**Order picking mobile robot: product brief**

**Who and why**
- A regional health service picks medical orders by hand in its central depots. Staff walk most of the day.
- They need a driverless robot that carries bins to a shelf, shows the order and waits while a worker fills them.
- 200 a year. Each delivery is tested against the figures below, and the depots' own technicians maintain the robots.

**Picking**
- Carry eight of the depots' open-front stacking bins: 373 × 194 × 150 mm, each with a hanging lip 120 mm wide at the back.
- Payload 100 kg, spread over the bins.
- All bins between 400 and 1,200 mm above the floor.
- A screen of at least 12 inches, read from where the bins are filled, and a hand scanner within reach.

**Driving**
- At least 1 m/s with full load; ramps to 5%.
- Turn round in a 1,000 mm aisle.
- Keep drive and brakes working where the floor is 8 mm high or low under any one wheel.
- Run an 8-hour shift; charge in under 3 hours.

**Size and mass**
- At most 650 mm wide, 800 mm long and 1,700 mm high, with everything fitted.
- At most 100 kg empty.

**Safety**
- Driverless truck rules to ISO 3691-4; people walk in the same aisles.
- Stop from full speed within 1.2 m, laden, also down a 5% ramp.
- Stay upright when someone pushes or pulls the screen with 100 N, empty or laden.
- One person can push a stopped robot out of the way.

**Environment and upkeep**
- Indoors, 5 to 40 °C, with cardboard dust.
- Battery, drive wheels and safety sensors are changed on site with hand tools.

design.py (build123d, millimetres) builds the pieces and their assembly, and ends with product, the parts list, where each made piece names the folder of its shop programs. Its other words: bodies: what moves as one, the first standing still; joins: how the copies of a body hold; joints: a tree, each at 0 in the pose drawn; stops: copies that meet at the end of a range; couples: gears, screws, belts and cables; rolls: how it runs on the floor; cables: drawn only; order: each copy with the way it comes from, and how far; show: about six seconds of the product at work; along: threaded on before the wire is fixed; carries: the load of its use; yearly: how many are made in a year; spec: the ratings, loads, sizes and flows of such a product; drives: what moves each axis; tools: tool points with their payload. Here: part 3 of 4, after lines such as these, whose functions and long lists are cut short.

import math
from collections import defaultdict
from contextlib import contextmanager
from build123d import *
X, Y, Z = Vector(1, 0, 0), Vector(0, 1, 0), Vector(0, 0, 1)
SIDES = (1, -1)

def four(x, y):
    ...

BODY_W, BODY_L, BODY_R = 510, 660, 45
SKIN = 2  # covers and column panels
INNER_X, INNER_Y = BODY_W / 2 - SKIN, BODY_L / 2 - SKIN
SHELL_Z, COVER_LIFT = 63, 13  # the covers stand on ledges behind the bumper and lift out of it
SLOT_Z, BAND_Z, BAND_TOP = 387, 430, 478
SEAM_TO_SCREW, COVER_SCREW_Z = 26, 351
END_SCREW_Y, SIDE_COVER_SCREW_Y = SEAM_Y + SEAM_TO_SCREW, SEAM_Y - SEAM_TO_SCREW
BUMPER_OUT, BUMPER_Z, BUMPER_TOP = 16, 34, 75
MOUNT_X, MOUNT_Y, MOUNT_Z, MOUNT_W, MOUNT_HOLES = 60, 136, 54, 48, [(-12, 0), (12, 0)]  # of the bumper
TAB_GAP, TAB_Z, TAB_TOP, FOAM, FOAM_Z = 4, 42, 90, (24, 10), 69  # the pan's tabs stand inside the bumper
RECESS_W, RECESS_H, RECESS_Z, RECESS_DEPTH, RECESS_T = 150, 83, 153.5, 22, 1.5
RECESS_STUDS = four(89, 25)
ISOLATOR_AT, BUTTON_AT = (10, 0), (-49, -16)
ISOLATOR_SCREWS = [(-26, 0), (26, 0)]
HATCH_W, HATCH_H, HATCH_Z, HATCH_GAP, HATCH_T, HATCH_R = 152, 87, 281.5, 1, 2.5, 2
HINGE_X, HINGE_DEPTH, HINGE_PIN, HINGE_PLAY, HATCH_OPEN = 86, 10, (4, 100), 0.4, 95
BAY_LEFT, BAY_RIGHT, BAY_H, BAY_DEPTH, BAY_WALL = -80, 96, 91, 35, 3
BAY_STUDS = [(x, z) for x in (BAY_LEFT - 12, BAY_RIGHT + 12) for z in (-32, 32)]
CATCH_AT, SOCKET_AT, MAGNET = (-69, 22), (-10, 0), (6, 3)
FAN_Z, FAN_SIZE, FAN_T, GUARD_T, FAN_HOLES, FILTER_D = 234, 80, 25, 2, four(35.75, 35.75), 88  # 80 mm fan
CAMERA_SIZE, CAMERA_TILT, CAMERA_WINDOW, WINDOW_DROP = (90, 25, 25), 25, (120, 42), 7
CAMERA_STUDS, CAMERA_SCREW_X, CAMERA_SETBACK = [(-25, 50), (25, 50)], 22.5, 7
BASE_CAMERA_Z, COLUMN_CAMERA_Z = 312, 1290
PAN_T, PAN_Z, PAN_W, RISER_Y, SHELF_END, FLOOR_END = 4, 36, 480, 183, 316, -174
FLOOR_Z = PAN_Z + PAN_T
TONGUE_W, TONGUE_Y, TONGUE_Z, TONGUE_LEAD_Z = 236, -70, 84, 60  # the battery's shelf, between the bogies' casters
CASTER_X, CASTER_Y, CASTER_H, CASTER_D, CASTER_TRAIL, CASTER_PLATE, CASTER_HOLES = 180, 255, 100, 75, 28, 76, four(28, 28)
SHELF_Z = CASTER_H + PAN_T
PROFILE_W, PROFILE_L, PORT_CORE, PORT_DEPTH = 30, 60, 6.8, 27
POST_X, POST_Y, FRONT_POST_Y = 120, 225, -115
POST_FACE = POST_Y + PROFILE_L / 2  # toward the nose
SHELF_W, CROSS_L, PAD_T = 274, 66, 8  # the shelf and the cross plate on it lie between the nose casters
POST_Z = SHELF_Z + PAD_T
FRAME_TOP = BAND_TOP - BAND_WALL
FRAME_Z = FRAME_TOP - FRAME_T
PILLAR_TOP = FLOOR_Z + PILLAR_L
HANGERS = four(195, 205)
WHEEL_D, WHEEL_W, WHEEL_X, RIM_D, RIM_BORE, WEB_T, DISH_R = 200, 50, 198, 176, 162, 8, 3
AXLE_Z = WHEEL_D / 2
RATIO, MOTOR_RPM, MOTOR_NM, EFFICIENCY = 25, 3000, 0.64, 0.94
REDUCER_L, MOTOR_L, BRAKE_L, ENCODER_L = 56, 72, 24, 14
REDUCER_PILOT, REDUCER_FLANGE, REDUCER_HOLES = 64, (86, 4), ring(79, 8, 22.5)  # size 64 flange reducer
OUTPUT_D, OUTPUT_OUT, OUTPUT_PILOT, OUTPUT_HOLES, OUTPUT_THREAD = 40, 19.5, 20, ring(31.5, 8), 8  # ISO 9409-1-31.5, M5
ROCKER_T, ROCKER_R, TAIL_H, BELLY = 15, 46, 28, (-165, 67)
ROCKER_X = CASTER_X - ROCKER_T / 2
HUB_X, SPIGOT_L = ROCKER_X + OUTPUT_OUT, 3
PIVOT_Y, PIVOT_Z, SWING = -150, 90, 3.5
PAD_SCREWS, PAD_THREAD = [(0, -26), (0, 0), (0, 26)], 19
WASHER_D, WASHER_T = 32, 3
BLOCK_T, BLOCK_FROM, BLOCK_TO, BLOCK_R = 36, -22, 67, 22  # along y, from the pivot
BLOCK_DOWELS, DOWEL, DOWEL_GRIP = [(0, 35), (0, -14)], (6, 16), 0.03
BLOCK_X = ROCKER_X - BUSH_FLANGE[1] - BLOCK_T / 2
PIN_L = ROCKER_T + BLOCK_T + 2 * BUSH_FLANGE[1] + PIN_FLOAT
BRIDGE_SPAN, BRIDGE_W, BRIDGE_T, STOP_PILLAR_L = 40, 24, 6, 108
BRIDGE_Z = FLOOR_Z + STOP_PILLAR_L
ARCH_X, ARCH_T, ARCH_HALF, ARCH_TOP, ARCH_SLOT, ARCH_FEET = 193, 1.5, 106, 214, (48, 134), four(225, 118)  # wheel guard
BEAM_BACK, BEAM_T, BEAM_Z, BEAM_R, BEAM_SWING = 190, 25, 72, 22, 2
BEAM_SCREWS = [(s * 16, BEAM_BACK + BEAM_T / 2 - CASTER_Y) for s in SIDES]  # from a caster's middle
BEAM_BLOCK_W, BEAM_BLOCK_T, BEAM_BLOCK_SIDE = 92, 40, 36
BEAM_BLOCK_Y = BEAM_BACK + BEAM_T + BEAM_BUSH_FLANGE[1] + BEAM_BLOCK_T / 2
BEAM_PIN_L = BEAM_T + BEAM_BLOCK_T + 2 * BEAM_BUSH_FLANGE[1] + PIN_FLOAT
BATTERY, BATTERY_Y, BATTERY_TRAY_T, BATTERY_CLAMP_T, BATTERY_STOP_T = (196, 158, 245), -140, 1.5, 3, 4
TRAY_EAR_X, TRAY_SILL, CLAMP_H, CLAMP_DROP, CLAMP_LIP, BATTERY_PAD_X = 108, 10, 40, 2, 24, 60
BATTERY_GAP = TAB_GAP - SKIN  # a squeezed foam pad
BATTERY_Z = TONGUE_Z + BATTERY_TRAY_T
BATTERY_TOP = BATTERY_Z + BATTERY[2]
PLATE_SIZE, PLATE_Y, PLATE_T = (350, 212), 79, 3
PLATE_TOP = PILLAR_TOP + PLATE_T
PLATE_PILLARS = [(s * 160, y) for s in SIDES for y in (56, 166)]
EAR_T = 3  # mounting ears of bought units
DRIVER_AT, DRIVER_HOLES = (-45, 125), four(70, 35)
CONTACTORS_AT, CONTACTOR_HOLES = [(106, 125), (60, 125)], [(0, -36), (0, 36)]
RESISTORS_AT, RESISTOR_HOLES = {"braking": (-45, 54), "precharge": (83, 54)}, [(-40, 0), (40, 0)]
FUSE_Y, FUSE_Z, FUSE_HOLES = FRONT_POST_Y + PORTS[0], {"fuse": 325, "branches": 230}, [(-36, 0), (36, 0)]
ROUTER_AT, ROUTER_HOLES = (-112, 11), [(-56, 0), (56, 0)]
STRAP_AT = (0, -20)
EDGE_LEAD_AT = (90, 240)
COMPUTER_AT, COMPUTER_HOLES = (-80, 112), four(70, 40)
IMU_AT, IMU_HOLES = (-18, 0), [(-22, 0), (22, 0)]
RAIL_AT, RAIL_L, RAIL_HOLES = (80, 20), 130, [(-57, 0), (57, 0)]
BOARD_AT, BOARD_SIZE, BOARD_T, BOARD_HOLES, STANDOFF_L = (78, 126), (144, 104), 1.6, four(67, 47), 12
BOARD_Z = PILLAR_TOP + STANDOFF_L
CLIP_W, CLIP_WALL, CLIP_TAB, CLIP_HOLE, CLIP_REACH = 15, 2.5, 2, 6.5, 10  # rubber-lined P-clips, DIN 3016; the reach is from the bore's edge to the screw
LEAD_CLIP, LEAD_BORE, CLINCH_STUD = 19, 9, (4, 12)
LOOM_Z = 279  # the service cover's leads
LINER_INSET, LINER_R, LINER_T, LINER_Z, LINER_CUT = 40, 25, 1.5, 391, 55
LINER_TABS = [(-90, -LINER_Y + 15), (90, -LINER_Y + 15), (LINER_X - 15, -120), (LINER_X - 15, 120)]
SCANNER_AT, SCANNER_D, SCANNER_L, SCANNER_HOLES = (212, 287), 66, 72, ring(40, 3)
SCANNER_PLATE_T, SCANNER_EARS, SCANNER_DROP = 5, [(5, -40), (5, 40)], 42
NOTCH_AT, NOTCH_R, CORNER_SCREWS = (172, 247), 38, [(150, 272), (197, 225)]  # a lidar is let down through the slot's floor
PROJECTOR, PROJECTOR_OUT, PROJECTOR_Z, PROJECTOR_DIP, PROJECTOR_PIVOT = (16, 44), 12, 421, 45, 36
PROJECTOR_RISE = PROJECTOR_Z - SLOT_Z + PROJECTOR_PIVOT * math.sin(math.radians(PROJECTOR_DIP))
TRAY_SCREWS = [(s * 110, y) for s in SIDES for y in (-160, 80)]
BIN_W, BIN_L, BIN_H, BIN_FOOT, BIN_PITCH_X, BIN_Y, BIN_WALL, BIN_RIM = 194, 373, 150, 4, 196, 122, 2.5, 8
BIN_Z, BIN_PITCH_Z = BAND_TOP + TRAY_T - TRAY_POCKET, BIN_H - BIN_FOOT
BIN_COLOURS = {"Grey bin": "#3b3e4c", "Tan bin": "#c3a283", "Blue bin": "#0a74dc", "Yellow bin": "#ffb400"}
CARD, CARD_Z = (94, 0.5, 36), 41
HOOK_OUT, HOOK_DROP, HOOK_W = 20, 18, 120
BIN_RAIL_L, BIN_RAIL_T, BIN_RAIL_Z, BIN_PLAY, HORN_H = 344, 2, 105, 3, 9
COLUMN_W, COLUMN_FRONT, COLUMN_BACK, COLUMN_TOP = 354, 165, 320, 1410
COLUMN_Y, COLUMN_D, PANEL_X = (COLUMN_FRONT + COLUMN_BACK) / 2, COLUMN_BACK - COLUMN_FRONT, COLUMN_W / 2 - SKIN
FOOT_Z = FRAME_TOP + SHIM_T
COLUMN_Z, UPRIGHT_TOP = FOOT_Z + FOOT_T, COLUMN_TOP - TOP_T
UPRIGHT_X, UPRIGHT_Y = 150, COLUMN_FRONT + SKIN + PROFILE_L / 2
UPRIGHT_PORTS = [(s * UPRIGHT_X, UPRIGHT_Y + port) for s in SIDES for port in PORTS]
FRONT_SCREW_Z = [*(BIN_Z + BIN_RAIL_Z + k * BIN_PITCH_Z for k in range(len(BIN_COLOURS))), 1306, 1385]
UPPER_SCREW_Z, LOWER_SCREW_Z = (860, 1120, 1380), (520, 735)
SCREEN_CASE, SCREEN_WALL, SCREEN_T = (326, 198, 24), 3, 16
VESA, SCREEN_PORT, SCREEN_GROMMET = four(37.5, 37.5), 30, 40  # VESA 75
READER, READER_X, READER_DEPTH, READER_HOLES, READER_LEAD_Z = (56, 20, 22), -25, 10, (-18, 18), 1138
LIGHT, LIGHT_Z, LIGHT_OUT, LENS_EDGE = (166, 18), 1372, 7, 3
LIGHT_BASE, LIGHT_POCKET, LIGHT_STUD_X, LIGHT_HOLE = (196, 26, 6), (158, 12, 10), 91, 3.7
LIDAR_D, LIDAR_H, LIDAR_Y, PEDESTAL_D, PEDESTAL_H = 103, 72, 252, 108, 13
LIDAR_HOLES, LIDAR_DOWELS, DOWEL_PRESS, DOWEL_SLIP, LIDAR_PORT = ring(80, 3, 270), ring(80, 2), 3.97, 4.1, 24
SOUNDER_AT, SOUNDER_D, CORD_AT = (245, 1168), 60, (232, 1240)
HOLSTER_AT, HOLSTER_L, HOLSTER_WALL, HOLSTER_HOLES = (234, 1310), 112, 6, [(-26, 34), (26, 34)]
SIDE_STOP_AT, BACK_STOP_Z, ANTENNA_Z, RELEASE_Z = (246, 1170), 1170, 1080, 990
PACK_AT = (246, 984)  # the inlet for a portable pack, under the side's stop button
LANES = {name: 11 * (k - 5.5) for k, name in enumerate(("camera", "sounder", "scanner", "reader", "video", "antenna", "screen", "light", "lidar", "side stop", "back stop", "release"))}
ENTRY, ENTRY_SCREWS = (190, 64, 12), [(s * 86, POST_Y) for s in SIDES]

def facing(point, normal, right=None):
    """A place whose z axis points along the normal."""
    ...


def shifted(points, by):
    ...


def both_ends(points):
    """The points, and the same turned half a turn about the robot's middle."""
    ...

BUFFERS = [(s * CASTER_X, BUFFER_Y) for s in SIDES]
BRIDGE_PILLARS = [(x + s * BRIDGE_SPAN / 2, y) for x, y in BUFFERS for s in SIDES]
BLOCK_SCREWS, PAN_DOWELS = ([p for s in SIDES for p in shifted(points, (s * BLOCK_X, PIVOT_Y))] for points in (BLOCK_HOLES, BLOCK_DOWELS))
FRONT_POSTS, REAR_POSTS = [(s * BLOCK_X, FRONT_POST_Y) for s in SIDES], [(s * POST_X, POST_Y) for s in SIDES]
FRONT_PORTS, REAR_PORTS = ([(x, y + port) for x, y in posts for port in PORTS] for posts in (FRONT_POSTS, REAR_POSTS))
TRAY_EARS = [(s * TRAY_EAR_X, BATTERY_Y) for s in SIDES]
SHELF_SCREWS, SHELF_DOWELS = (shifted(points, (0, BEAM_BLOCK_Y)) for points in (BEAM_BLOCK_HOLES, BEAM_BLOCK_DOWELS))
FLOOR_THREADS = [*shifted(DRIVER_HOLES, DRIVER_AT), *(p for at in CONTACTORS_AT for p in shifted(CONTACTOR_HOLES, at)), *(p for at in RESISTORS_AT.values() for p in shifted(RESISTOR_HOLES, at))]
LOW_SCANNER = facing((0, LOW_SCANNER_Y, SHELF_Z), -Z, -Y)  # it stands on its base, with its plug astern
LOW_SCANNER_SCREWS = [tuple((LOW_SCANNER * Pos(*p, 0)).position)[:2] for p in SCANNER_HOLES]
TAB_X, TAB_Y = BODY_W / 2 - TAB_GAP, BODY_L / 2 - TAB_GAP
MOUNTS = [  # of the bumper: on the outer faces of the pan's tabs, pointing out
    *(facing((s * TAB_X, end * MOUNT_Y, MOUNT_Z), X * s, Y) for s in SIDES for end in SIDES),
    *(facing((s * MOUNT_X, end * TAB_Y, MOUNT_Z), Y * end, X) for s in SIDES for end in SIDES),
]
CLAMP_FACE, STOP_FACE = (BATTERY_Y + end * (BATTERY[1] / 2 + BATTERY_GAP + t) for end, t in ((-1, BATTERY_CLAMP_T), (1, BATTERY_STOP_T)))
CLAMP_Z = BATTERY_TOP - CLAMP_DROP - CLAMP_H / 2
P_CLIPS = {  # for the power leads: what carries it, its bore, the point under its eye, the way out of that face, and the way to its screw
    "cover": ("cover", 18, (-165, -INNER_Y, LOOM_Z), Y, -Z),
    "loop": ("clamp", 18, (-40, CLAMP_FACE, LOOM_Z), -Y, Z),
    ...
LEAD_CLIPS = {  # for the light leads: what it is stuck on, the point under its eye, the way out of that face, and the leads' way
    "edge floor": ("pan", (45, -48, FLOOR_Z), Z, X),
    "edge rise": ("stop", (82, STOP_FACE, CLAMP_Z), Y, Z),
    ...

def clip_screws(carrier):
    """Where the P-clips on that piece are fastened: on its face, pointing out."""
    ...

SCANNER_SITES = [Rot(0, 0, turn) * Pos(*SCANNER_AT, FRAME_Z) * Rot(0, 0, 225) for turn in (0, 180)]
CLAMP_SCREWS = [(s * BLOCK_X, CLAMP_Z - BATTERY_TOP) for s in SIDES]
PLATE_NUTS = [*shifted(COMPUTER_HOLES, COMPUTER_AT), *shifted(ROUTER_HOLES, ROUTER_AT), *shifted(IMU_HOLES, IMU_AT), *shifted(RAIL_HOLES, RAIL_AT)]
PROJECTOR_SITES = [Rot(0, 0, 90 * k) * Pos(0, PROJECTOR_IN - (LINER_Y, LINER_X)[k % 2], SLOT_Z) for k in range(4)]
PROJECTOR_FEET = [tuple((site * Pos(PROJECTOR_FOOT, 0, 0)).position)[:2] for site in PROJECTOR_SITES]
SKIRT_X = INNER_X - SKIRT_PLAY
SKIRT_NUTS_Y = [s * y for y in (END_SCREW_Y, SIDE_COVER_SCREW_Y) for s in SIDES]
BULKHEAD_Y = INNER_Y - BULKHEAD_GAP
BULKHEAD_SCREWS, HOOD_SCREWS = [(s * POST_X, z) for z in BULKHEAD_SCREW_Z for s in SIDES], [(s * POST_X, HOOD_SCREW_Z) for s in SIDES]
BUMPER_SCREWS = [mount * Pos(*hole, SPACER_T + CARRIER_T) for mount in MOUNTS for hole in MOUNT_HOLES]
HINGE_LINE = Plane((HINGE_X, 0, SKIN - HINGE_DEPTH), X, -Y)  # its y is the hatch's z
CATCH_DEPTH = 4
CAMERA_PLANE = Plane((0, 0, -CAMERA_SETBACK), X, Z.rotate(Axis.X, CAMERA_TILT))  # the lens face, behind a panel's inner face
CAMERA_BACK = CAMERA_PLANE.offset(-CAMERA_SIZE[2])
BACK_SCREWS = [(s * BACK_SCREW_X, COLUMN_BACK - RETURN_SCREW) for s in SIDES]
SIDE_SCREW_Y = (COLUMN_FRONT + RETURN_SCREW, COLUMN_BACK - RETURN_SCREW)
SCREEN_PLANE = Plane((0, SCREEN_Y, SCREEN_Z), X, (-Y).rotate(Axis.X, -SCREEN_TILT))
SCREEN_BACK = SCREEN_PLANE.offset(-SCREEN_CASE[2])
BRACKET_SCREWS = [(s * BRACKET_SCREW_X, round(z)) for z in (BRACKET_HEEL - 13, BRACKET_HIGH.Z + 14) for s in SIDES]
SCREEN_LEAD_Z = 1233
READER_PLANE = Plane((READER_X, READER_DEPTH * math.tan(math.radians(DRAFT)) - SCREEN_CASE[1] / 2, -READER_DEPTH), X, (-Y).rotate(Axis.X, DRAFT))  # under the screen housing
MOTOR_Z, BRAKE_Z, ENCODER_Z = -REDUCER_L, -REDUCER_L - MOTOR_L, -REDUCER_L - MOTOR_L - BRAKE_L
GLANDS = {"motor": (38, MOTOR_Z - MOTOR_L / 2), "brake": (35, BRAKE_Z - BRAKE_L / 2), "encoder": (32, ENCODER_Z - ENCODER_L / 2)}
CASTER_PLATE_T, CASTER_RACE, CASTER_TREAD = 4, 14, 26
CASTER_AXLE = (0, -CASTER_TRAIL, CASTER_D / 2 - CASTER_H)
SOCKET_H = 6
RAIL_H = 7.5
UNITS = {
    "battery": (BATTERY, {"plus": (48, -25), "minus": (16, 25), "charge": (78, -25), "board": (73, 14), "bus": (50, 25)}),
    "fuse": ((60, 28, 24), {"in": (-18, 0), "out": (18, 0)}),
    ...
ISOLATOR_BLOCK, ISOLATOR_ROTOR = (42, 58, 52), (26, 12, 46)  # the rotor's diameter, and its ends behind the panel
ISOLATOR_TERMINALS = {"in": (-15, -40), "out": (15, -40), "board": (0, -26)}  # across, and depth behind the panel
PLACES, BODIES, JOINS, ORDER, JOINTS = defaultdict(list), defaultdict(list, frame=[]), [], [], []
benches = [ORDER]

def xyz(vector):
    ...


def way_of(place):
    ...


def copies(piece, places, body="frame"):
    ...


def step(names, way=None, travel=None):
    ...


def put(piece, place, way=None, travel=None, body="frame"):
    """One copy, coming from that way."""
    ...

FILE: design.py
def along(names, *moves):
    """Copies whose way out is several straight moves."""
    benches[-1].append({"put": names, "path": [xyz(move) for move in moves]})


def unit(parts, place, way=None, travel=None):
    """The parts of one bought unit, each with its body."""
    names = [copies(piece, [place], body)[0] for piece, body in parts.items()]
    step(names, way, travel)
    return names


def fasten(piece, places, travel=30, body="frame", side=1):
    """Copies that go in along their own z."""
    names, by_way = copies(piece, places, body), defaultdict(list)
    for name, place in zip(names, places):
        by_way[tuple(xyz(way_of(place) * side))].append(name)
    for way, together in by_way.items():
        step(together, way, travel)
    return names


def press(piece, places, into, side=1):
    JOINS.extend([name, into, "press"] for name in fasten(piece, places, 25, side=side))


def weld_studs(piece, places, panel):
    """Capacitor-discharge studs on a panel's inner face, which leave no mark outside."""
    JOINS.extend([name, panel, "weld"] for name in fasten(piece, places, 25))


@contextmanager
def group(name, way, travel, *last):
    """What is put inside is built aside, and then comes from that way; last: the short move that seats it, from its place outward."""
    benches.append([])
    yield
    steps = benches.pop()
    benches[-1].append({"group": name, "steps": steps})
    if last:
        along([f"@{name}"], *last, way * travel)
    else:
        step([f"@{name}"], way, travel)


def on(place, points, z=0):
    return [place * Pos(x, y, z) for x, y in points]


def under(place, points, z=0):
    return [at * Rot(180, 0, 0) for at in on(place, points, z)]


def hinge(name, parent, at, axis, **more):
    JOINTS.append({"name": name, "type": "hinge", "on": parent, "moves": name, "at": xyz(at), "axis": xyz(axis), **more})


def panel_mount(pieces, face, wall):
    """A control through a panel, with its nut behind."""
    unit(dict.fromkeys(pieces, "frame"), face, way_of(face), 60)
    fasten("Panel nut", under(face, [(0, 0)], -wall), 50)


def camera_pane(inside, panel):
    """Outside the panel whose inner face is given."""
    JOINS.append([put("Camera pane", inside * Pos(0, -WINDOW_DROP, SKIN), way_of(inside), 20), panel, "glue"])


def hang_camera(inside):
    """A depth camera on its bracket, behind the panel whose inner face is given."""
    with group(f"camera {len(PLACES['Depth camera']) + 1}", -way_of(inside), 60):
        put("Camera bracket", inside)
        fasten("Depth camera", [inside * Location(CAMERA_PLANE)], 60)
        fasten("Button screw M3x6", under(inside * Location(CAMERA_BACK), [(s * CAMERA_SCREW_X, 0) for s in SIDES], -SKIN))
    fasten("Flange nut M4", under(inside, CAMERA_STUDS, -SKIN), 60)


def p_clips(carrier):
    """The P-clips on that piece; gives the places of their nuts or screws."""
    bores = [bore for name, bore, *_ in P_CLIPS.values() if name == carrier]
    for bore, at in zip(bores, clip_screws(carrier)):
        fasten(f"P clip {bore}", [at], 20)
    return [at * Pos(0, 0, CLIP_TAB) for at in clip_screws(carrier)]


def studded_clips(carrier, sheet, t):
    """P-clips on studs that lie flush with the sheet's far face."""
    press("Clinch stud", [at * Pos(0, 0, -t) for at in clip_screws(carrier)], sheet, -1)
    fasten("Flange nut M4", p_clips(carrier), 20)


def lead_clips(carrier, copy):
    places = [facing(at, out, way) for name, at, out, way in LEAD_CLIPS.values() if name == carrier]
    JOINS.extend([name, copy, "glue"] for name in fasten("Lead clip", places, 15))


def caster(name, top, body):
    axle = top * Pos(*CASTER_AXLE) * Rot(0, 90, 0)
    CASTERS[name], = copies("Caster wheel", [axle], f"{name} wheel")
    step([*copies("Caster plate", [top], body), *copies("Caster fork", [top], name), CASTERS[name]], -Z, 110)
    hinge(name, body, top.position, Z)
    hinge(f"{name} wheel", name, axle.position, X)


ORIGIN, CENTRE = Location(), [(0, 0)]
HANDS = {"right": 1, "left": -1}
ENDS = {"service": Rot(0, 0, 0), "nose": Rot(0, 0, 180)}
CASTERS = {}

# Pan and pivots
pan = put("Pan", ORIGIN)
floor_buffers = fasten("Buffer", on(ORIGIN, BUFFERS, FLOOR_Z), 80)
fasten("Lock nut M6", under(ORIGIN, BUFFERS, PAN_Z))
fasten("Grommet 4", [Pos(*EDGE_LEAD_AT, SHELF_Z), facing((0, TONGUE_Y + PAN_T / 2, TONGUE_LEAD_Z), Y), *(turn * facing((0, -TAB_Y, MOUNT_Z), -Y) for turn in ENDS.values())])
lead_clips("pan", pan)
fasten("Static strap", on(ORIGIN, [STRAP_AT], PAN_Z), 50, side=-1)
fasten("Button screw M4x8", under(ORIGIN, [STRAP_AT], PAN_Z - 2), 50)
for hand, s in HANDS.items():
    with group(f"{hand} pivot", Z, 100):
        place = facing((s * BLOCK_X - BLOCK_T / 2, PIVOT_Y, PIVOT_Z), X, Y)
        block = put("Pivot block", place)
        press("Bush", [*on(place, CENTRE, BLOCK_T), *under(place, CENTRE)], block)
        press("Block dowel", on(Pos(s * BLOCK_X, PIVOT_Y, PAN_Z), BLOCK_DOWELS), block, -1)
fasten("Button screw M6x16", under(ORIGIN, BLOCK_SCREWS, PAN_Z))


def axle(s, x):
    """On the wheels' axis, pointing out; its y is up."""
    return facing((s * x, 0, AXLE_Z), X * s, Y * s)


# Bogies
GEARMOTORS, STOPS, COUPLES, DRIVES, TYRES = {}, [], [], [], []
for k, (hand, s) in enumerate(HANDS.items()):
    rocker, wheel, rotor, out = f"{hand} rocker", f"{hand} wheel", f"{hand} rotor", X * s
    hinge(rocker, "frame", (s * CASTER_X, PIVOT_Y, PIVOT_Z), X, range=[-SWING, SWING])
    hinge(wheel, rocker, (s * (WHEEL_X + WHEEL_W / 2), 0, AXLE_Z), -X)
    hinge(rotor, rocker, (s * (ROCKER_X + MOTOR_Z - MOTOR_L / 2), 0, AXLE_Z), -X)
    GEARMOTORS[hand], tail = axle(s, ROCKER_X), Pos(s * CASTER_X, -CASTER_Y, CASTER_H)
    pin_head = facing((s * (ROCKER_X + ROCKER_T), PIVOT_Y, PIVOT_Z), -out, Y)
    with group(f"{hand} bogie", Z, 200, out * (PIN_L - ROCKER_T + 4)):
        lever = put("Rocker", facing((s * CASTER_X - ROCKER_T / 2, 0, AXLE_Z), X, Y), body=rocker)
        JOINS.append([put("Pivot pin", pin_head, out, 70, rocker), lever, "press"])
        put("Bogie pad", tail, -Z, 30, rocker)
        fasten("Sunk screw M6x25", under(tail, PAD_SCREWS), 40, rocker)
        caster(f"service {hand} caster", tail, rocker)
        fasten("Bolt M8x30", under(tail, CASTER_HOLES, -CASTER_PLATE_T), 100, rocker)
        fasten("Lock nut M8", on(tail, CASTER_HOLES, PAD_T), 50, rocker)
        _, output, stator, armature, _, _ = unit({"Reducer housing": rocker, "Reducer output": wheel, "Motor stator": rocker, "Motor rotor": rotor, "Motor brake": rocker, "Motor encoder": rocker}, GEARMOTORS[hand], -out, 70)
        fasten("Cap screw M4x16", under(GEARMOTORS[hand], REDUCER_HOLES, -REDUCER_FLANGE[1]), 190, rocker)
    along(copies("End washer", [pin_head * Pos(0, 0, PIN_L)], rocker), -out * 5, Z * 60)
    fasten("Button screw M6x16", on(pin_head, CENTRE, PIN_L + WASHER_T), 30, rocker)

    toe, pillars = Pos(*BUFFERS[k], BRIDGE_Z), BRIDGE_PILLARS[2 * k:2 * k + 2]
    fasten("Stop pillar", on(ORIGIN, pillars, FLOOR_Z), 130)
    fasten("Button screw M6x16", under(ORIGIN, pillars, PAN_Z))
    with group(f"{hand} bridge", Z, 80):
        put("Bridge", toe)
        bump, = fasten("Buffer", under(toe, CENTRE))
        fasten("Nut M6", on(toe, CENTRE, BRIDGE_T))
    fasten("Button screw M6x16", on(ORIGIN, pillars, BRIDGE_Z + BRIDGE_T))

    STOPS += [{"joint": rocker, "at": SWING, "between": [lever, bump]}, {"joint": rocker, "at": -SWING, "between": [lever, floor_buffers[k]]}]
    COUPLES.append({"follows": rotor, "drive": wheel, "ratio": RATIO, "between": [armature, output], "unit": True})
    DRIVES.append({"joint": wheel, "by": [stator, armature], "rated": round(MOTOR_NM * RATIO * EFFICIENCY), "peak": 32, "speed": 6 * MOTOR_RPM / RATIO, "brake": True})

# Battery and electrics
SITES = {"battery": Pos(0, BATTERY_Y, BATTERY_Z), "driver": Pos(*DRIVER_AT, FLOOR_Z), "router": Pos(*ROUTER_AT, PLATE_TOP),
         "contactor 1": Pos(*CONTACTORS_AT[0], FLOOR_Z), "contactor 2": Pos(*CONTACTORS_AT[1], FLOOR_Z), "computer": Pos(*COMPUTER_AT, PLATE_TOP), "imu": Pos(*IMU_AT, PLATE_TOP),
         "safety": Pos(RAIL_AT[0] + 22, RAIL_AT[1], PLATE_TOP + RAIL_H), "switch": Pos(RAIL_AT[0] - 30, RAIL_AT[1], PLATE_TOP + RAIL_H),
         **{f"resistor {use}": Pos(*at, FLOOR_Z) for use, at in RESISTORS_AT.items()}, **{site: facing((BLOCK_X + PROFILE_W / 2, FUSE_Y, z), X, Z) for site, z in FUSE_Z.items()}}
for piece, site in (("Motor driver", "driver"), ("Contactor", "contactor 1"), ("Contactor", "contactor 2"), ("Braking resistor", "resistor braking"), ("Precharge resistor", "resistor precharge")):
    put(piece, SITES[site], Z, 180)
fasten("Button screw M4x8", on(ORIGIN, FLOOR_THREADS, FLOOR_Z + EAR_T), 180)
put("Battery tray", Pos(0, BATTERY_Y, TONGUE_Z), Z, 180)
fasten("Button screw M5x10", on(ORIGIN, TRAY_EARS, BATTERY_Z), 100)
fasten("Pillar", on(ORIGIN, PLATE_PILLARS, FLOOR_Z), 230)
fasten("Button screw M6x16", under(ORIGIN, PLATE_PILLARS, PAN_Z))
with group("electronics", Z, 100):
    plate = put("Electronics plate", Pos(0, 0, PILLAR_TOP))
    press("Clinch nut M4", under(ORIGIN, PLATE_NUTS, PILLAR_TOP), plate)
    press("Standoff", on(Pos(*BOARD_AT, PILLAR_TOP), BOARD_HOLES), plate, -1)
    studded_clips("plate", plate, PLATE_T)
    lead_clips("plate", plate)
    put("Computer", SITES["computer"], Z, 30)
    put("Router", SITES["router"], Z, 70)
    put("Inertial sensor", SITES["imu"], Z, 70)
    rail = put("DIN rail", Pos(*RAIL_AT, PLATE_TOP), Z, 70)
    fasten("Button screw M4x10", on(ORIGIN, PLATE_NUTS[:-2], PLATE_TOP + EAR_T), 70)
    fasten("Button screw M4x8", on(ORIGIN, PLATE_NUTS[-2:], PLATE_TOP + 1), 70)
    put("Power board", Pos(*BOARD_AT, BOARD_Z), Z, 70)
    fasten("Button screw M3x6", on(Pos(*BOARD_AT, BOARD_Z), BOARD_HOLES, BOARD_T), 70)
    for piece, site in (("Safety controller", "safety"), ("Ethernet switch", "switch")):
        JOINS.append([put(piece, SITES[site], Z, 110), rail, "snap"])
fasten("Button screw M6x16", on(ORIGIN, PLATE_PILLARS, PLATE_TOP), 120)

# Posts, and what hangs in their slots
put("Cross plate", Pos(0, 0, SHELF_Z), Z, 30)
posts = fasten("Post", on(ORIGIN, [*REAR_POSTS, *FRONT_POSTS], POST_Z), 230)
fasten("Cap screw M8x30", under(ORIGIN, REAR_PORTS, CASTER_H), 120)
fasten("Cap screw M8x100", under(ORIGIN, FRONT_PORTS, PAN_Z), 120)
CLAMP_NUTS, STOP_NUTS = (on(facing((0, FRONT_POST_Y + end * PROFILE_L / 2, BATTERY_TOP), Y * end, X * -end), CLAMP_SCREWS) for end in (-1, 1))
BULKHEAD_NUTS, HOOD_NUTS = (on(facing((0, POST_FACE, 0), Y, -X), screws) for screws in (BULKHEAD_SCREWS, HOOD_SCREWS))
FUSE_NUTS = [at * Rot(0, 0, 90) for site in FUSE_Z for at in on(SITES[site], FUSE_HOLES)]
for at in sorted([*CLAMP_NUTS, *STOP_NUTS, *BULKHEAD_NUTS, *HOOD_NUTS, *FUSE_NUTS, *clip_screws("post")], key=lambda at: at.position.Z):
    put("T nut", at, Z, FRAME_TOP + 20 - at.position.Z)
for piece, site in (("Main fuse", "fuse"), ("Branch fuses", "branches")):
    put(piece, SITES[site], X, 130)
    fasten("Button screw M5x10", on(SITES[site], FUSE_HOLES, EAR_T), 130)
with group("battery stop", Z, 200):
    battery_stop = put("Battery stop", Pos(0, BATTERY_Y, BATTERY_TOP))
    studded_clips("stop", battery_stop, BATTERY_STOP_T)
    lead_clips("stop", battery_stop)
    JOINS.extend([name, battery_stop, "glue"] for name in fasten("Foam pad", [facing((s * BATTERY_PAD_X, STOP_FACE - BATTERY_STOP_T, CLAMP_Z), -Y, X) for s in SIDES], 20))
fasten("Button screw M5x12", [at * Pos(0, 0, BATTERY_STOP_T) for at in STOP_NUTS], 40)
fasten("Button screw M5x10", p_clips("post"), 40)
for carrier, post in zip(("right rear post", "left rear post", "right front post", "left front post"), posts):
    lead_clips(carrier, post)

# Nose beam: once the posts' screws are in, it comes up from below with its block and casters, back over the riser, and up onto its dowels
hinge("nose beam", "frame", (0, BEAM_BLOCK_Y, BEAM_Z), Y, range=[-BEAM_SWING, BEAM_SWING])
with group("nose axle", -Z, 130, -Z * 5, Y * 12):
    place, pin_head = (facing((0, y, BEAM_Z), Y, -X) for y in (BEAM_BLOCK_Y - BEAM_BLOCK_T / 2, BEAM_BACK))
    block = put("Beam block", place)
    press("Beam bush", [*on(place, CENTRE, BEAM_BLOCK_T), *under(place, CENTRE)], block)
    press("Block dowel", under(ORIGIN, SHELF_DOWELS, SHELF_Z), block, -1)
    with group("beam", -Y, 150):
        beam = put("Nose beam", pin_head, body="nose beam")
        JOINS.append([put("Beam pin", pin_head, -Y, 80, "nose beam"), beam, "press"])
        for hand, s in HANDS.items():
            top = Pos(s * CASTER_X, CASTER_Y, CASTER_H)
            STOPS.append({"joint": "nose beam", "at": s * BEAM_SWING, "between": [put("Caster pad", top, Z, 30, "nose beam"), pan]})
            fasten("Sunk screw M8x25", on(top, BEAM_SCREWS, PAD_T), 40, "nose beam")
            caster(f"nose {hand} caster", top, "nose beam")
            fasten("Bolt M8x30", under(top, CASTER_HOLES, -CASTER_PLATE_T), 100, "nose beam")
            fasten("Lock nut M8", on(top, CASTER_HOLES, PAD_T), 50, "nose beam")
    put("End washer", pin_head * Pos(0, 0, BEAM_PIN_L), Y, 80, "nose beam")
    fasten("Button screw M6x16", on(pin_head, CENTRE, BEAM_PIN_L + WASHER_T), 80, "nose beam")
fasten("Cap screw M8x30", on(ORIGIN, SHELF_SCREWS, POST_Z), 40)

# Nose: low lidar, fan and camera are all on the frame, so the cover comes off by itself
put("Plane lidar", LOW_SCANNER, Z, 100)
fasten("Button screw M4x10", under(ORIGIN, LOW_SCANNER_SCREWS, CASTER_H), 100)
put("Lidar hood", ORIGIN, Z, 380)
fasten("Button screw M5x10", [at * Pos(0, 0, SKIN) for at in HOOD_NUTS], 100)
BULKHEAD = facing((0, BULKHEAD_Y - SKIN, 0), Y, -X)
FAN, BASE_CAMERA = BULKHEAD * Pos(0, FAN_Z, 0), BULKHEAD * Pos(0, BASE_CAMERA_Z, 0)
with group("nose bulkhead", Y, 100):
    bulkhead = put("Nose bulkhead", ORIGIN)
    press("Clinch stud", under(BASE_CAMERA, CAMERA_STUDS, SKIN), bulkhead, -1)
    hang_camera(BASE_CAMERA)
    put("Fan", FAN, -Y, 100)
    put("Fan guard", FAN * Pos(0, 0, -FAN_T), -Y, 100)
    fasten("Button screw M4x35", on(FAN, FAN_HOLES, SKIN), 50)
    fasten("Lock nut M4", under(FAN, FAN_HOLES, -FAN_T - GUARD_T), 80)
    JOINS.append([put("Filter pad", FAN * Pos(0, 0, SKIN), Y, 20), bulkhead, "glue"])
fasten("Button screw M5x10", [at * Pos(0, 0, SKIN) for at in BULKHEAD_NUTS], 100)

# Bumper: the spacers are taped to the pan's tabs, each half slides on from its end, and its edge covers the screws
for mount in MOUNTS:
    JOINS.append([put("Bumper spacer", mount, way_of(mount), 20), pan, "glue"])
    JOINS.append([put("Foam pad", Pos(0, 0, FOAM_Z - MOUNT_Z) * mount, way_of(mount), 20), pan, "glue"])
carriers = {end: put("Bumper carrier", turn, -Plane(turn).y_dir, 500) for end, turn in ENDS.items()}
fasten("Sunk screw M5x16", BUMPER_SCREWS)
for end, turn in ENDS.items():
    JOINS.append([put("Safety edge", turn * Pos(0, 0, BUMPER_Z), -Plane(turn).y_dir, 500), carriers[end], "glue"])

# Wheels: they go in behind the bumper, and are changed with only a side cover and their guard off
for (hand, s), turn in zip(HANDS.items(), ENDS.values()):
    wheel = f"{hand} wheel"
    with group(f"{hand} tyre", Z, 220, X * s * (SPIGOT_L + 1)):
        rim = put("Wheel rim", axle(s, WHEEL_X), body=wheel)
        TYRES.append([wheel, put("Tyre", axle(s, WHEEL_X), X * s, 60, wheel)])
        JOINS.append([TYRES[-1][1], rim, "overmould"])
    fasten("Cap screw M5x20", on(axle(s, WHEEL_X), OUTPUT_HOLES, WEB_T), 80, wheel)
    put("Wheel guard", turn, Z, 200)
fasten("Button screw M4x8", on(ORIGIN, ARCH_FEET, FLOOR_Z + ARCH_T), 200)

# Sensor slot, band and tray
PROJECTORS = [site * Pos(0, 0, PROJECTOR_RISE) * Rot(PROJECTOR_DIP, 0, 0) for site in PROJECTOR_SITES]
SKIRT_NUTS = [facing((s * (SKIRT_X - SKIN), y, COVER_SCREW_Z), X * -s) for s in SIDES for y in SKIRT_NUTS_Y]

with group("slot", Z, 150):
    floor = put("Slot floor", Pos(0, 0, SLOT_Z))
    press("Clinch nut M4", [*under(ORIGIN, [*both_ends(LINER_TABS), *PROJECTOR_FEET], SLOT_Z - SKIN), *on(ORIGIN, both_ends(CORNER_SCREWS), SLOT_Z), *SKIRT_NUTS], floor)
    for k, (site, projector) in enumerate(zip(PROJECTOR_SITES, PROJECTORS)):
        with group(f"projector {k + 1}", Z, 40):
            put("Projector bracket", site)
            put("Projector", projector, -Plane(site).x_dir, 30)
            fasten("Button screw M4x8", [site * facing((PROJECTOR[0] / 2 + SKIN, 0, PROJECTOR_RISE), X)])
    fasten("Button screw M4x8", on(ORIGIN, PROJECTOR_FEET, SLOT_Z + SKIN), 90)
    for turn in ENDS.values():
        put("Liner", turn * Pos(0, 0, SLOT_Z), Z, 100)
    fasten("Button screw M4x8", on(ORIGIN, both_ends(LINER_TABS), SLOT_Z + LINER_T), 100)
    fasten("Hanger", on(ORIGIN, HANGERS, SLOT_Z), 100)
    fasten("Button screw M6x12", under(ORIGIN, HANGERS, SLOT_Z - SKIN), 70)
    with group("frame plate", Z, 100):
        frame_plate = put("Frame plate", Pos(0, 0, FRAME_Z))
        press("Clinch nut M6", under(ORIGIN, TRAY_SCREWS, FRAME_Z), frame_plate)
        lead_clips("frame plate", frame_plate)
    fasten("Sunk screw M6x16", on(ORIGIN, HANGERS, FRAME_TOP))
fasten("Sunk screw M8x25", on(ORIGIN, FRONT_PORTS, FRAME_TOP), 40)
put("Band", Pos(0, 0, BAND_Z), Z, 70)
tray = put("Tray", Pos(0, 0, BAND_TOP), Z, 30)
fasten("Sunk screw M6x25", on(ORIGIN, TRAY_SCREWS, BIN_Z), 40)
fasten("Shim", on(ORIGIN, REAR_POSTS, FRAME_TOP), 40)

# 2D lidars: each comes in from its corner and up through the slot's floor, and is changed with only an end cover off
SCANNERS = [site * Pos(0, 0, -SCANNER_PLATE_T) for site in SCANNER_SITES]
for k, (place, turn) in enumerate(zip(SCANNERS, ENDS.values())):
    with group(f"lidar {k + 1}", -Plane(place).x_dir, 140, -Z * SCANNER_DROP):
        put("Plane lidar", place)
        put("Lidar bracket", place, Z, 20)
        fasten("Sunk screw M4x12", on(place, SCANNER_HOLES, SCANNER_PLATE_T))
    fasten("Button screw M4x10", under(place, SCANNER_EARS), 100)
    put("Corner plate", turn * Pos(0, 0, SLOT_Z - 2 * SKIN), -Z, 60)
    fasten("Button screw M4x8", under(turn, CORNER_SCREWS, SLOT_Z - 2 * SKIN), 60)

# Column
FRONT, BACK = facing((0, COLUMN_FRONT, 0), -Y, X), facing((0, COLUMN_BACK, 0), Y, -X)
RIGHT, LEFT = facing((COLUMN_W / 2, 0, 0), X, Y), facing((-COLUMN_W / 2, 0, 0), -X, -Y)
GLASS, LIDAR = Location(SCREEN_PLANE), Pos(0, LIDAR_Y, COLUMN_TOP + PEDESTAL_H)
LIGHT_SITE, COLUMN_CAMERA = FRONT * Pos(0, LIGHT_Z, -SKIN), BACK * Pos(0, COLUMN_CAMERA_Z, -SKIN)
HOLSTER = Pos(COLUMN_W / 2, *HOLSTER_AT)
UPRIGHT_SLOTS = [(s * UPRIGHT_X, 0) for s in SIDES]


def side_nuts(y):
    return [facing((s * (PANEL_X - SKIN), y, z), X * -s) for s in SIDES for z in (*LOWER_SCREW_Z, *UPPER_SCREW_Z)]


with group("column", Z, 60):
    put("Foot plate", Pos(0, 0, FOOT_Z))
    fasten("Upright", on(ORIGIN, [(s * UPRIGHT_X, UPRIGHT_Y) for s in SIDES], COLUMN_Z))
    fasten("Sunk screw M8x25", under(ORIGIN, UPRIGHT_PORTS, FOOT_Z), 40)
    for z in FRONT_SCREW_Z:
        step(copies("T nut", on(FRONT, shifted(UPRIGHT_SLOTS, (0, z)), -SKIN)), Z, UPRIGHT_TOP - z + 20)
    with group("column front", -Y, 80):
        front = put("Column front", ORIGIN)
        light_studs = [(s * LIGHT_STUD_X, 0) for s in SIDES]
        weld_studs("Weld stud M3x15", under(LIGHT_SITE, light_studs), front)
        press("Clinch nut M4", side_nuts(SIDE_SCREW_Y[0]), front)
        fasten("Grommet 2", on(FRONT, [(READER_X, READER_LEAD_Z)]))
        fasten("Screen grommet", on(FRONT, [(0, SCREEN_LEAD_Z)]))
        put("Diffuser", LIGHT_SITE, Y, 50)
        put("Light board", LIGHT_SITE * Pos(0, 0, -LIGHT_BASE[2] - BOARD_T), Y, 50)
        fasten("Lock nut M3", under(LIGHT_SITE, light_studs, -LIGHT_BASE[2] - BOARD_T))
    fasten("Button screw M5x10", [at for z in FRONT_SCREW_Z[len(BIN_COLOURS):] for at in on(FRONT, shifted(UPRIGHT_SLOTS, (0, z)))], 20)
    with group("screen", -Y, 50):
        put("Screen housing", GLASS)
        reader = GLASS * Location(READER_PLANE)
        fasten("Code reader", [reader])
        fasten("Sunk screw M3x8", under(reader, [(x, 0) for x in READER_HOLES], -SCREEN_WALL))
        unit({"Touchscreen": "frame", "Screen glass": "frame"}, GLASS, SCREEN_PLANE.z_dir, 40)
        with group("screen bracket", -SCREEN_PLANE.z_dir, 40):
            press("Clinch nut M4", on(FRONT, BRACKET_SCREWS, SKIN), put("Screen bracket", ORIGIN))
        fasten("Button screw M4x16", under(Location(SCREEN_BACK), VESA, -SKIN), 90)
    fasten("Button screw M4x6", under(FRONT, BRACKET_SCREWS, -SKIN))
    for z in FRONT_SCREW_Z[:len(BIN_COLOURS)]:
        put("Bin rail", Pos(0, COLUMN_FRONT, z), -Y, 120)
        fasten("Button screw M5x12", on(FRONT, shifted(UPRIGHT_SLOTS, (0, z)), BIN_RAIL_T), 130)
fasten("Cap screw M8x40", on(ORIGIN, REAR_PORTS, COLUMN_Z), 60)
put("Cable entry", Pos(0, 0, COLUMN_Z), Y, 160)
fasten("Button screw M4x20", on(ORIGIN, ENTRY_SCREWS, COLUMN_Z + ENTRY[2]), 60)
with group("column top", Z, 40):
    top_plate = put("Top plate", Pos(0, 0, UPRIGHT_TOP))
    press("Lidar dowel", on(Pos(0, LIDAR_Y, UPRIGHT_TOP), LIDAR_DOWELS), top_plate)
    put("Lidar pedestal", Pos(0, LIDAR_Y, COLUMN_TOP), Z, 40)
    unit(dict.fromkeys(("Lidar base", "Lidar window", "Lidar cap"), "frame"), LIDAR, Z, 30)
    fasten("Cap screw M4x30", under(Pos(0, LIDAR_Y, UPRIGHT_TOP), LIDAR_HOLES), 50)
fasten("Sunk screw M8x25", on(ORIGIN, UPRIGHT_PORTS, COLUMN_TOP), 40)
with group("column back", Y, 120):
    back = put("Column back", ORIGIN)
    weld_studs("Weld stud M4x10", under(COLUMN_CAMERA, CAMERA_STUDS), back)
    press("Clinch nut M4", [*side_nuts(SIDE_SCREW_Y[1]), *under(ORIGIN, BACK_SCREWS, UPRIGHT_TOP - SKIN)], back)
    camera_pane(COLUMN_CAMERA, back)
    hang_camera(COLUMN_CAMERA)
    panel_mount(["Stop body", "Stop head"], BACK * Pos(0, BACK_STOP_Z, 0), SKIN)
    panel_mount(["Antenna"], BACK * Pos(0, ANTENNA_Z, 0), SKIN)
    panel_mount(["Brake release"], BACK * Pos(0, RELEASE_Z, 0), SKIN)
fasten("Sunk screw M4x16", on(ORIGIN, BACK_SCREWS, COLUMN_TOP))
with group("scanner panel", X, 60):
    put("Scanner panel", RIGHT * Pos(0, 0, -SKIN))
    fasten("Cord grip", on(RIGHT, [CORD_AT]))
    panel_mount(["Sounder"], RIGHT * Pos(*SOUNDER_AT, 0), SKIN)
    holster = put("Holster", HOLSTER, X, 30)
    fasten("Button screw M4x16", on(RIGHT, shifted(HOLSTER_HOLES, HOLSTER_AT), HOLSTER_WALL), 120)
    fasten("Flange nut M4", under(RIGHT, shifted(HOLSTER_HOLES, HOLSTER_AT), -SKIN))
with group("stop panel", -X, 60):
    put("Stop panel", RIGHT * Pos(0, 0, -COLUMN_W))
    panel_mount(["Stop body", "Stop head"], LEFT * Pos(-SIDE_STOP_AT[0], SIDE_STOP_AT[1], 0), SKIN)
    panel_mount(["Pack inlet"], LEFT * Pos(-PACK_AT[0], PACK_AT[1], 0), SKIN)
for s, depth in zip(SIDES, (SKIN, COLUMN_W)):
    along(copies("Service panel", [RIGHT * Pos(0, 0, -depth)]), X * 3 * s, Z * 8, X * 90 * s)
for piece, heights in (("White screw M4x8", LOWER_SCREW_Z), ("Red screw M4x8", UPPER_SCREW_Z)):
    fasten(piece, [facing((s * COLUMN_W / 2, y, z), X * s) for s in SIDES for y in SIDE_SCREW_Y for z in heights])

# Battery: it slides in over its tray's sill between the posts, and is changed the same way with only the service cover and its clamp off
along(copies("Battery", [SITES["battery"]]), Z * TRAY_SILL, Y * -300)
with group("battery clamp", -Y, 200):
    clamp = put("Battery clamp", Pos(0, BATTERY_Y, BATTERY_TOP))
    studded_clips("clamp", clamp, BATTERY_CLAMP_T)
    pads = [facing((s * BATTERY_PAD_X, CLAMP_FACE + BATTERY_CLAMP_T, CLAMP_Z), Y, X) for s in SIDES]
    pads += [facing((s * BATTERY_PAD_X, BATTERY_Y - (BATTERY[1] - CLAMP_LIP) / 2, BATTERY_TOP + BATTERY_GAP), -Z, X) for s in SIDES]
    JOINS.extend([name, clamp, "glue"] for name in fasten("Foam pad", pads, 10))
fasten("Button screw M5x10", [at * Pos(0, 0, BATTERY_CLAMP_T) for at in CLAMP_NUTS], 200)

# Covers
for s in SIDES:
    inside = facing((s * SKIRT_X, 0, 0), X * s, Y * s)
    along(copies("Side cover", [inside]), Z * COVER_LIFT, X * s * 40)
    fasten("White screw M4x8", on(inside, [(end * SIDE_COVER_SCREW_Y, COVER_SCREW_Z) for end in SIDES], SKIN))
SERVICE, NOSE = facing((0, -INNER_Y, 0), -Y, X), facing((0, INNER_Y, 0), Y, -X)
RECESS, BAY = SERVICE * Pos(0, RECESS_Z, 0), SERVICE * Pos(0, HATCH_Z, 0)
RECESS_FACE, BAY_FACE = RECESS * Pos(0, 0, SKIN - RECESS_DEPTH), BAY * Pos(0, 0, -BAY_DEPTH)
ISOLATOR = RECESS_FACE * Pos(*ISOLATOR_AT, 0)
with group("service cover", -Y, 160, Z * COVER_LIFT):
    service_cover = put("Service cover", ORIGIN)
    weld_studs("Weld stud M4x10", [*under(RECESS, RECESS_STUDS), *under(BAY, BAY_STUDS), *clip_screws("cover")], service_cover)
    fasten("Flange nut M4", p_clips("cover"), 20)
    with group("controls", Y, 150):
        put("Control recess", RECESS)
        isolator_plate, _, knob = unit({"Isolator plate": "frame", "Isolator hasp": "frame", "Isolator knob": "isolator"}, ISOLATOR, -Y, 60)
        unit({"Isolator block": "frame", "Isolator rotor": "isolator"}, ISOLATOR * Pos(0, 0, -RECESS_T), Y, 40)
        fasten("Button screw M4x10", under(ISOLATOR, ISOLATOR_SCREWS, -RECESS_T - EAR_T), 70)
        panel_mount(["Power button"], RECESS_FACE * Pos(*BUTTON_AT, 0), RECESS_T)
    fasten("Flange nut M4", under(RECESS, RECESS_STUDS, -RECESS_T), 140)
    with group("charge bay", Y, 150):
        bay = put("Charge bay", BAY)
        panel_mount(["Charge socket"], BAY_FACE * Pos(*SOCKET_AT, 0), BAY_WALL)
        catch = put("Magnet", BAY * Pos(*CATCH_AT, -CATCH_DEPTH - MAGNET[1]), -Y, 20)
        with group("hatch", -Y, 50):
            hatch = put("Hatch", BAY, body="hatch")
            keeper = put("Magnet", BAY * Pos(*CATCH_AT, -CATCH_DEPTH), Y, 40, "hatch")
        HINGE = BAY * Location(HINGE_LINE)
        hinge_pin = put("Hinge pin", HINGE * Pos(0, 0, -BAY_H / 2 - BAY_WALL), Z, 110)
        JOINS += [[catch, bay, "glue"], [keeper, hatch, "glue"], [hinge_pin, bay, "press"]]
    fasten("Flange nut M4", under(BAY, BAY_STUDS, -BAY_WALL), 140)
hinge("hatch", "frame", HINGE.position, Z, range=[0, HATCH_OPEN], holds_by=[keeper, catch])
hinge("isolator", "frame", ISOLATOR.position, -Y, range=[0, 90], holds_by=[knob, isolator_plate])
STOPS += [{"joint": "hatch", "at": 0, "between": [hatch, bay]}, {"joint": "hatch", "at": HATCH_OPEN, "between": [hatch, service_cover]}]
with group("nose cover", Y, 160, Z * COVER_LIFT):
    camera_pane(NOSE * Pos(0, BASE_CAMERA_Z, 0), put("Nose cover", ENDS["nose"]))
fasten("White screw M4x8", [facing((x, y, COVER_SCREW_Z), X * math.copysign(1, x)) for x, y in four(BODY_W / 2, END_SCREW_Y)])

# Bins and hand scanner
BINS, below = [], dict.fromkeys(SIDES, tray)
for tier, piece in enumerate(BIN_COLOURS):
    for s in SIDES:
        place = Pos(s * BIN_PITCH_X / 2, BIN_Y, BIN_Z + tier * BIN_PITCH_Z)
        BINS += copies(piece, [place])
        along(BINS[-1:], Z * HOOK_DROP, Y * -480)
        card = put("Label card", place * Pos(0, -BIN_L - CARD[1] / 2, CARD_Z), Z, 60)
        JOINS += [[BINS[-1], below[s], "rests"], [card, BINS[-1], "rests"]]
        below[s] = BINS[-1]
scanner = copies("Hand scanner", [HOLSTER])
along(scanner, Vector(-0.15, 0, 1) * 55, Z * 60)
JOINS.append([scanner[0], holster, "rests"])


# ---------------------------------------------------------------- cables
# Rails
#   25.6 V battery, 60 A fuse, isolator, contactors 1 and 2 in series (80 A), servo driver's power stage: 10 mm2, 44 A at both motors' peak
#     contactor 1 closes first and charges the driver's 2 mF through 10 ohm across contactor 2, which closes 0.2 s later; the driver's chopper burns what the battery can't take in 2.2 ohm
#   29.2 V, 20 A from the charge socket through a 30 A fuse to the battery's charge port
#   25.6 V from the isolator through a 10 A fuse to the power board, 4.7 A at most with the battery down at 23 V; there three 5 A blade fuses in holders, each loaded to 36% at most:
#     safety, 42 W: safety controller 5, three 2D lidars 9, contactor coils 6, brakes 15.4, driver's logic and encoders 6.4 (so they count on through every stop)
#     computer, 37 W with its USB units
#     services, 30 W: PoE switch with 3D lidar and router 15, both converters 14.4
#   12 V, 3 A converter on the power board: screen 0.7 A, fan 0.13 A, light bar 0.08 A
#   5 V, 3 A converter on the power board: four projectors 0.25 A, controller
#   the battery's standby outlet, fused at 2 A, stays live with the isolator off and after the low-charge cut-off: it feeds only the brake release
#   with the battery out, a portable 24 V pack, fused at 2 A, feeds the release through the inlet on the column's left side; a diode on the power board and one in the inlet's lead keep pack and battery apart
#   a shift: 93 W standing, brakes closed; 170 W at full speed and load; 132 W driving half the time, which 90% of the battery's 1280 Wh feeds for 8.7 h; it charges in 2.5 h
#   each voltage, the brakes, the safety controller and the driver's logic have a plug of their own kind on the power board, which fits no other socket
# Drives
#   each motor: its channel of the servo driver, 4 x 2.5 mm2, 22 A peak; each sin/cos safety encoder: that channel's input, and looped on to the safety controller
#   each brake: 24 V 0.3 A between two monitored outputs of the safety controller, one in the plus and one in the return; off means braked, and a 33 V suppressor lets it fall fast
#   the brake release on the column's back, while it is held, puts both brakes on the standby outlet or the pack, to push the robot by hand; its third pole makes the safety controller hold the torque off
#   each brake holds 1.3 N m, 32 N m at its wheel, and closes in 40 ms; the tyres then set the stop: 0.6 m from full speed at most, laden, and 0.9 m down a 5% slope
#   ramps of 0.5 m/s2 up and 1 m/s2 down; laden, the tyres grip to 1.4 m/s2, and the nose casters stay down to 2.4 m/s2, or 1.6 with all goods at the bins' mouths
#   CAN, by way of the power board, which carries both 120 ohm terminators: computer, driver, and the battery's charge, current and temperature
# Stop circuit
#   both stop buttons, both safety edges and the three 2D lidars: two-channel inputs of the safety controller, which watches speed and direction and switches the lidars' fields to suit
#   the two lidars in the slot watch all round; the low one watches the whole width ahead at 157 mm, for legs, pallets and a person lying down; at full speed the fields reach 1.3 m
#   astern only the edge feels what is low, so the controller allows 0.05 m/s, from which it stops in 5 mm, half the edge's depth; it turns on the spot to go back, at 0.3 m/s at its corners
#   above 0.3 m/s the wheels' speeds may differ by 0.05 m/s at most; beyond that the driver ramps down, as for a person in a field
#   a person in a field: the driver ramps down (SS1); at rest, or after 1.4 s whatever the speed, the torque goes off (STO) and the brakes close; it goes on when the field is clear
#   a stop button: the same, and both contactors then open
#   an edge, overspeed, a ramp missed for 0.1 s, a fault of driver or encoder, or loss of supply: no ramp; at once and in motion the torque goes off, both contactors open and both brakes fall
#   once the contactors have opened, only the push button, wired straight to the safety controller, resets it
#   the charge socket's pilot contact is one more input: no driving while a charger is plugged in
#   the isolator starts the robot
# Signals
#   USB to the computer: cameras, inertial sensor, code reader, hand scanner, sounder, touch and video; Ethernet to the switch: computer, 3D lidar, router, safety controller
# Fixing
#   power leads lie in P-clips, light leads in stuck-on clips; the two leads between battery and fuses are in glass braid sleeves, 9 across
#   the service cover's six leads are clamped on the cover, on the battery clamp and on the right post; their loop lets the cover out 160 mm, and with the middle clip off it stands aside to the right
#   each gearmotor's leads are clamped under the electronics plate, and flex only between there and their glands

CABLES = []
BOARD_PLUGS = {  # on the power board
    **{name: (-54 + 12 * k, 45) for k, name in enumerate(("left brake", "driver bus", "right brake", "screen", "light", "fan"))},
    **{name: (65, 12 * k - 18) for k, name in enumerate(("projector 1", "projector 2", "projector 3", "projector 4"))},
    "switch": (-64, -20), "computer bus": (-65, 0), "computer": (-12, -45), "driver logic": (-45, -45), "safety": (-63, 22), "supply": (50, -42), "battery": (22, 45), "release": (42, 45),
}
LIGHT_PLUG = (22, -8)


def cable(d, colour, *corners, bodies=("frame", "frame"), bend=4):
    """Straight runs between the corners, which are rounded to `bend` diameters where there is room."""
    points = [Vector(p) for p in corners]
    legs = [b - a for a, b in zip(points, points[1:])]
    spread = [0, *(math.tan(math.radians(a.get_angle(b)) / 2) for a, b in zip(legs, legs[1:])), 0]
    room = [0.98 * leg.length / max(a + b, 1e-6) for leg, a, b in zip(legs, spread, spread[1:])]
    through = [(points[0], legs[0])]
    for k in range(1, len(legs)):
        back = spread[k] * min(bend * d, room[k - 1], room[k])
        through += [(points[k] - legs[k - 1].normalized() * back, legs[k - 1]), (points[k] + legs[k].normalized() * back, legs[k])][:1 + (back > 0.01)]
    through.append((points[-1], legs[-1]))
    CABLES.append({"d": d, "finish": f"{colour} rubber", "through": [[bodies[k > 0], xyz(p), xyz(way.normalized())] for k, (p, way) in enumerate(through)]})


def point(place, x=0, y=0, z=0):
    return (place * Pos(x, y, z)).position


def socket(site, name):
    (_, _, h), sockets = UNITS[site.split()[0]]
    return point(SITES[site], *sockets[name], h + SOCKET_H)


def plug(name):
    return point(Pos(*BOARD_AT, BOARD_Z), *BOARD_PLUGS[name], BOARD_T)


def above(p, z):
    return Vector(p.X, p.Y, z)


def arch(d, colour, start, end, z, **more):
    cable(d, colour, start, above(start, z), above(end, z), end, **more)


def riser(d, colour, start, z, lane, *ends, **more):
    """From a socket in the base up its lane in the column; ends: the corners from the lane on."""
    cable(d, colour, start, above(start, z), (LANES[lane], POST_Y, z), *ends, **more)


def lane(name, z):
    return LANES[name], POST_Y, z


def isolator(name):
    x, depth = ISOLATOR_TERMINALS[name]
    return point(ISOLATOR, x, ISOLATOR_BLOCK[1] / 2 + 3, depth - RECESS_T)


def to_fuse(site, name, x):
    """The last two corners of a lead that ends on a fuse holder."""
    end = socket(site, name)
    return Vector(x, end.Y, end.Z), end


def held(clip, way, before=35, after=35, aside=(0, 0, 0)):
    """The corners of a lead's straight run through a clip; aside: its place in the eye."""
    bore, at, out = P_CLIPS[clip][1:4] if clip in P_CLIPS else (LEAD_BORE, *LEAD_CLIPS[clip][1:3])
    eye = Vector(at) + out * (bore / 2 + CLIP_WALL) + Vector(aside)
    return [eye + way * reach for reach in (-before, -CLIP_W / 2, CLIP_W / 2, after)]


def last_down(corners, end, z=None):
    """The corners, then over to above the end and down to it."""
    return [*corners, above(end, z or corners[-1].Z), end]


LOOM_GATHER, LOOP_X, LOOP_HANG, LOOP_SLOPE = Vector(-98, -276, LOOM_Z), -190, 72, 60
LOOM = {"out": (3.6, 3.6), "pilot": (0, 7.2), "reset": (7.2, 0), "in": (-3.6, 3.6), "board": (-3.6, -3.6), "charge": (3.6, -3.6)}  # each lead's place in the bundle: inside the loop, and up


def looped(d, colour, lead, starts, turn_x, *ends):
    """From the service cover: through its clip, round a hanging hairpin beside the battery, and on to the right post."""
    inward, up = LOOM[lead]
    cover_x, loop_x = (P_CLIPS[clip][2][0] for clip in ("cover", "loop"))
    out = held("cover", -X, 28, cover_x - LOOP_X + up / 2, (0, inward, up))
    back = held("loop", X, loop_x - LOOP_X + up / 2, turn_x - loop_x, (0, -inward, up))
    hang = -X.rotate(Axis.Y, -LOOP_SLOPE) * (LOOP_HANG - inward + up / 2)
    cable(d, colour, *starts, LOOM_GATHER + Vector(0, inward, up), *out, out[-1] + hang + Y * 7, back[0] + hang, *back, *ends, bend=25 / d)


# Power
for colour, name, up, turn_x, ends in (("red", "plus", 4.5, 228, to_fuse("fuse", "in", 228)), ("orange", "charge", -4.5, 205, to_fuse("branches", "battery", 246))):
    pole, run = socket("battery", name), held("poles", X, 35, turn_x - BLOCK_X, (0, 0, up))
    cable(9, colour, pole, above(pole, run[0].Z), *run, *ends)
inlet, feed, tap_off = point(BAY_FACE, *SOCKET_AT, -20) - X * 9, isolator("in"), isolator("board")
for colour, lead, starts, aside, ends in (("red", "in", (feed, above(feed, 235)), (0, 0, 4), to_fuse("fuse", "out", 240)),
                                          ("red", "board", (tap_off, above(tap_off, 215)), (0, 3.5, -2), to_fuse("branches", "isolator", 240)),
                                          ("orange", "charge", (inlet, inlet - X * 30), (0, -3.5, -2), to_fuse("branches", "socket", 226))):
    run = held("fuses", X, 34 + aside[1], ends[0].X - BLOCK_X, aside)
    looped(7, colour, lead, starts, run[0].X, *run, *ends)
feed, run = isolator("out"), held("onward", Y, aside=(0, 0, -2))
looped(7, "red", "out", (feed, above(feed, 222), (5, -254, 262), (-50, -258, LOOM_Z + 4)), 140, *run, (120, -62, 182), *last_down([Vector(112, -15, 182), *held("plus", Y, 25, 22)], socket("contactor 1", "a")))
arch(7, "red", socket("contactor 1", "b"), socket("contactor 2", "b"), 142)
arch(7, "red", socket("contactor 2", "a"), socket("driver", "plus"), 145)
pole, run = socket("battery", "minus"), held("minus drop", -Z, 52, 124)
cable(7, "black", pole, above(pole, run[0].Z), *run, above(run[-1] + Y * 50, run[-1].Z), *last_down(held("minus", Y, 20, 25), socket("driver", "minus")))
for end, z in (("a", 128), ("b", 156)):
    arch(2.5, "red", socket("resistor precharge", end), socket("contactor 2", end) - X * 5, z)
for end, s, z in (("a", -1, 92), ("b", 1, 100)):
    arch(3, "white", socket("resistor braking", end), socket("driver", "resistor") + X * 2 * s, z)
turn, start = to_fuse("branches", "board", 212)
cable(4, "red", start, turn, (turn.X, -116, 276), (180, -112, 276), *last_down([*held("supply", Y, 36, 30, (2, 0, -1.2)), Vector(166, 60, 252)], plug("supply") + Y * 2))
for colour, name, end, s, aside, z in (("black", "board", plug("supply") - Y * 2, -1, (-2, 0, -1.2), 246), ("purple", "bus", plug("battery"), 1, (0, 0, 2.3), 262)):
    pole, run = socket("battery", name), held("gauge", X, 35, 30 + 2 * s, (0, 2 * s, 0))
    cable(4, colour, pole, above(pole, run[0].Z), *run, *last_down([*held("supply", Y, 36, 30, aside), Vector(160, 56, z)], end))

# Controls on the service cover
pilot, button = inlet + Z * 6, point(RECESS_FACE, *BUTTON_AT, -30)
for lead, starts, s, name in (("pilot", (pilot + X * 2.3, pilot - X * 30), -1, "charging"), ("reset", (button, button + Y * 18, above(button + Y * 18, 245)), 1, "reset")):
    run = held("onward", Y, 35, 66, (2.2 * s, 0, 3))
    looped(3, "yellow", lead, starts, 140 + 5 * s, *run, *last_down([above(run[-1], 336 + 3 * s)], socket("safety", name)))

# Drives
for hand, s in HANDS.items():
    brake = plug(f"{hand} brake")
    for lead, d, colour, aside, after, z, ends in (("motor", 7, "orange", (2.5, 0), 44, 178, None), ("encoder", 5, "green", (-3.2, -1.4), 20, 160, None),
                                                   ("brake", 4, "grey", (-2.2, 3.2), 60, 176, ((brake.X - 6, 204, 186), (brake.X - 6, 204, 250), above(brake, 250), brake))):
        start, run = point(GEARMOTORS[hand], 0, *GLANDS[lead]), held(f"{hand} motor", Y, 18, after, (s * aside[0], 0, aside[1]))
        route = [*run, *ends] if ends else last_down(run, socket("driver", f"{hand} {lead}"), z - 12)
        cable(d, colour, start, above(start, z), *route, bodies=(f"{hand} rocker", "frame"))
bus, end = socket("driver", "bus"), plug("driver bus")
cable(4, "purple", bus, above(bus, 150), (end.X, 204, 150), (end.X, 204, 250), above(end, 250), end)
start, end = socket("driver", "logic"), plug("driver logic")
cable(3, "black", start, above(start, 140), (0, 196, 140), (0, 196, 250), (0, end.Y, 250), above(end, 250), end)
for name, s in (("drive stop", -1), ("speed", 1)):
    start, run = socket("safety", name), held("driver drop", -Z, 32 - 3 * s, 120, (2.1 * s, 0, 0))
    cable(4, "yellow", start, above(start, run[0].Z), *run, *last_down(held("driver", Y, 25, 16, (2.1 * s, 0, 0)), socket("driver", name), 168))
for k in (1, 2):
    start, coil = socket("safety", f"coil {k}"), socket(f"contactor {k}", "coil")
    cable(3, "yellow", start, above(start, 320), (184, 70 + 12 * k, 320), (184, 70 + 12 * k, 182), above(coil, 182), coil)

# Electronics plate
arch(5, "black", plug("computer"), socket("computer", "power"), 288)
arch(4, "purple", plug("computer bus"), socket("computer", "bus"), 298)
arch(5, "blue", socket("computer", "net"), socket("switch", "computer"), 318)
arch(3, "black", socket("imu", "data"), socket("computer", "imu"), 282)
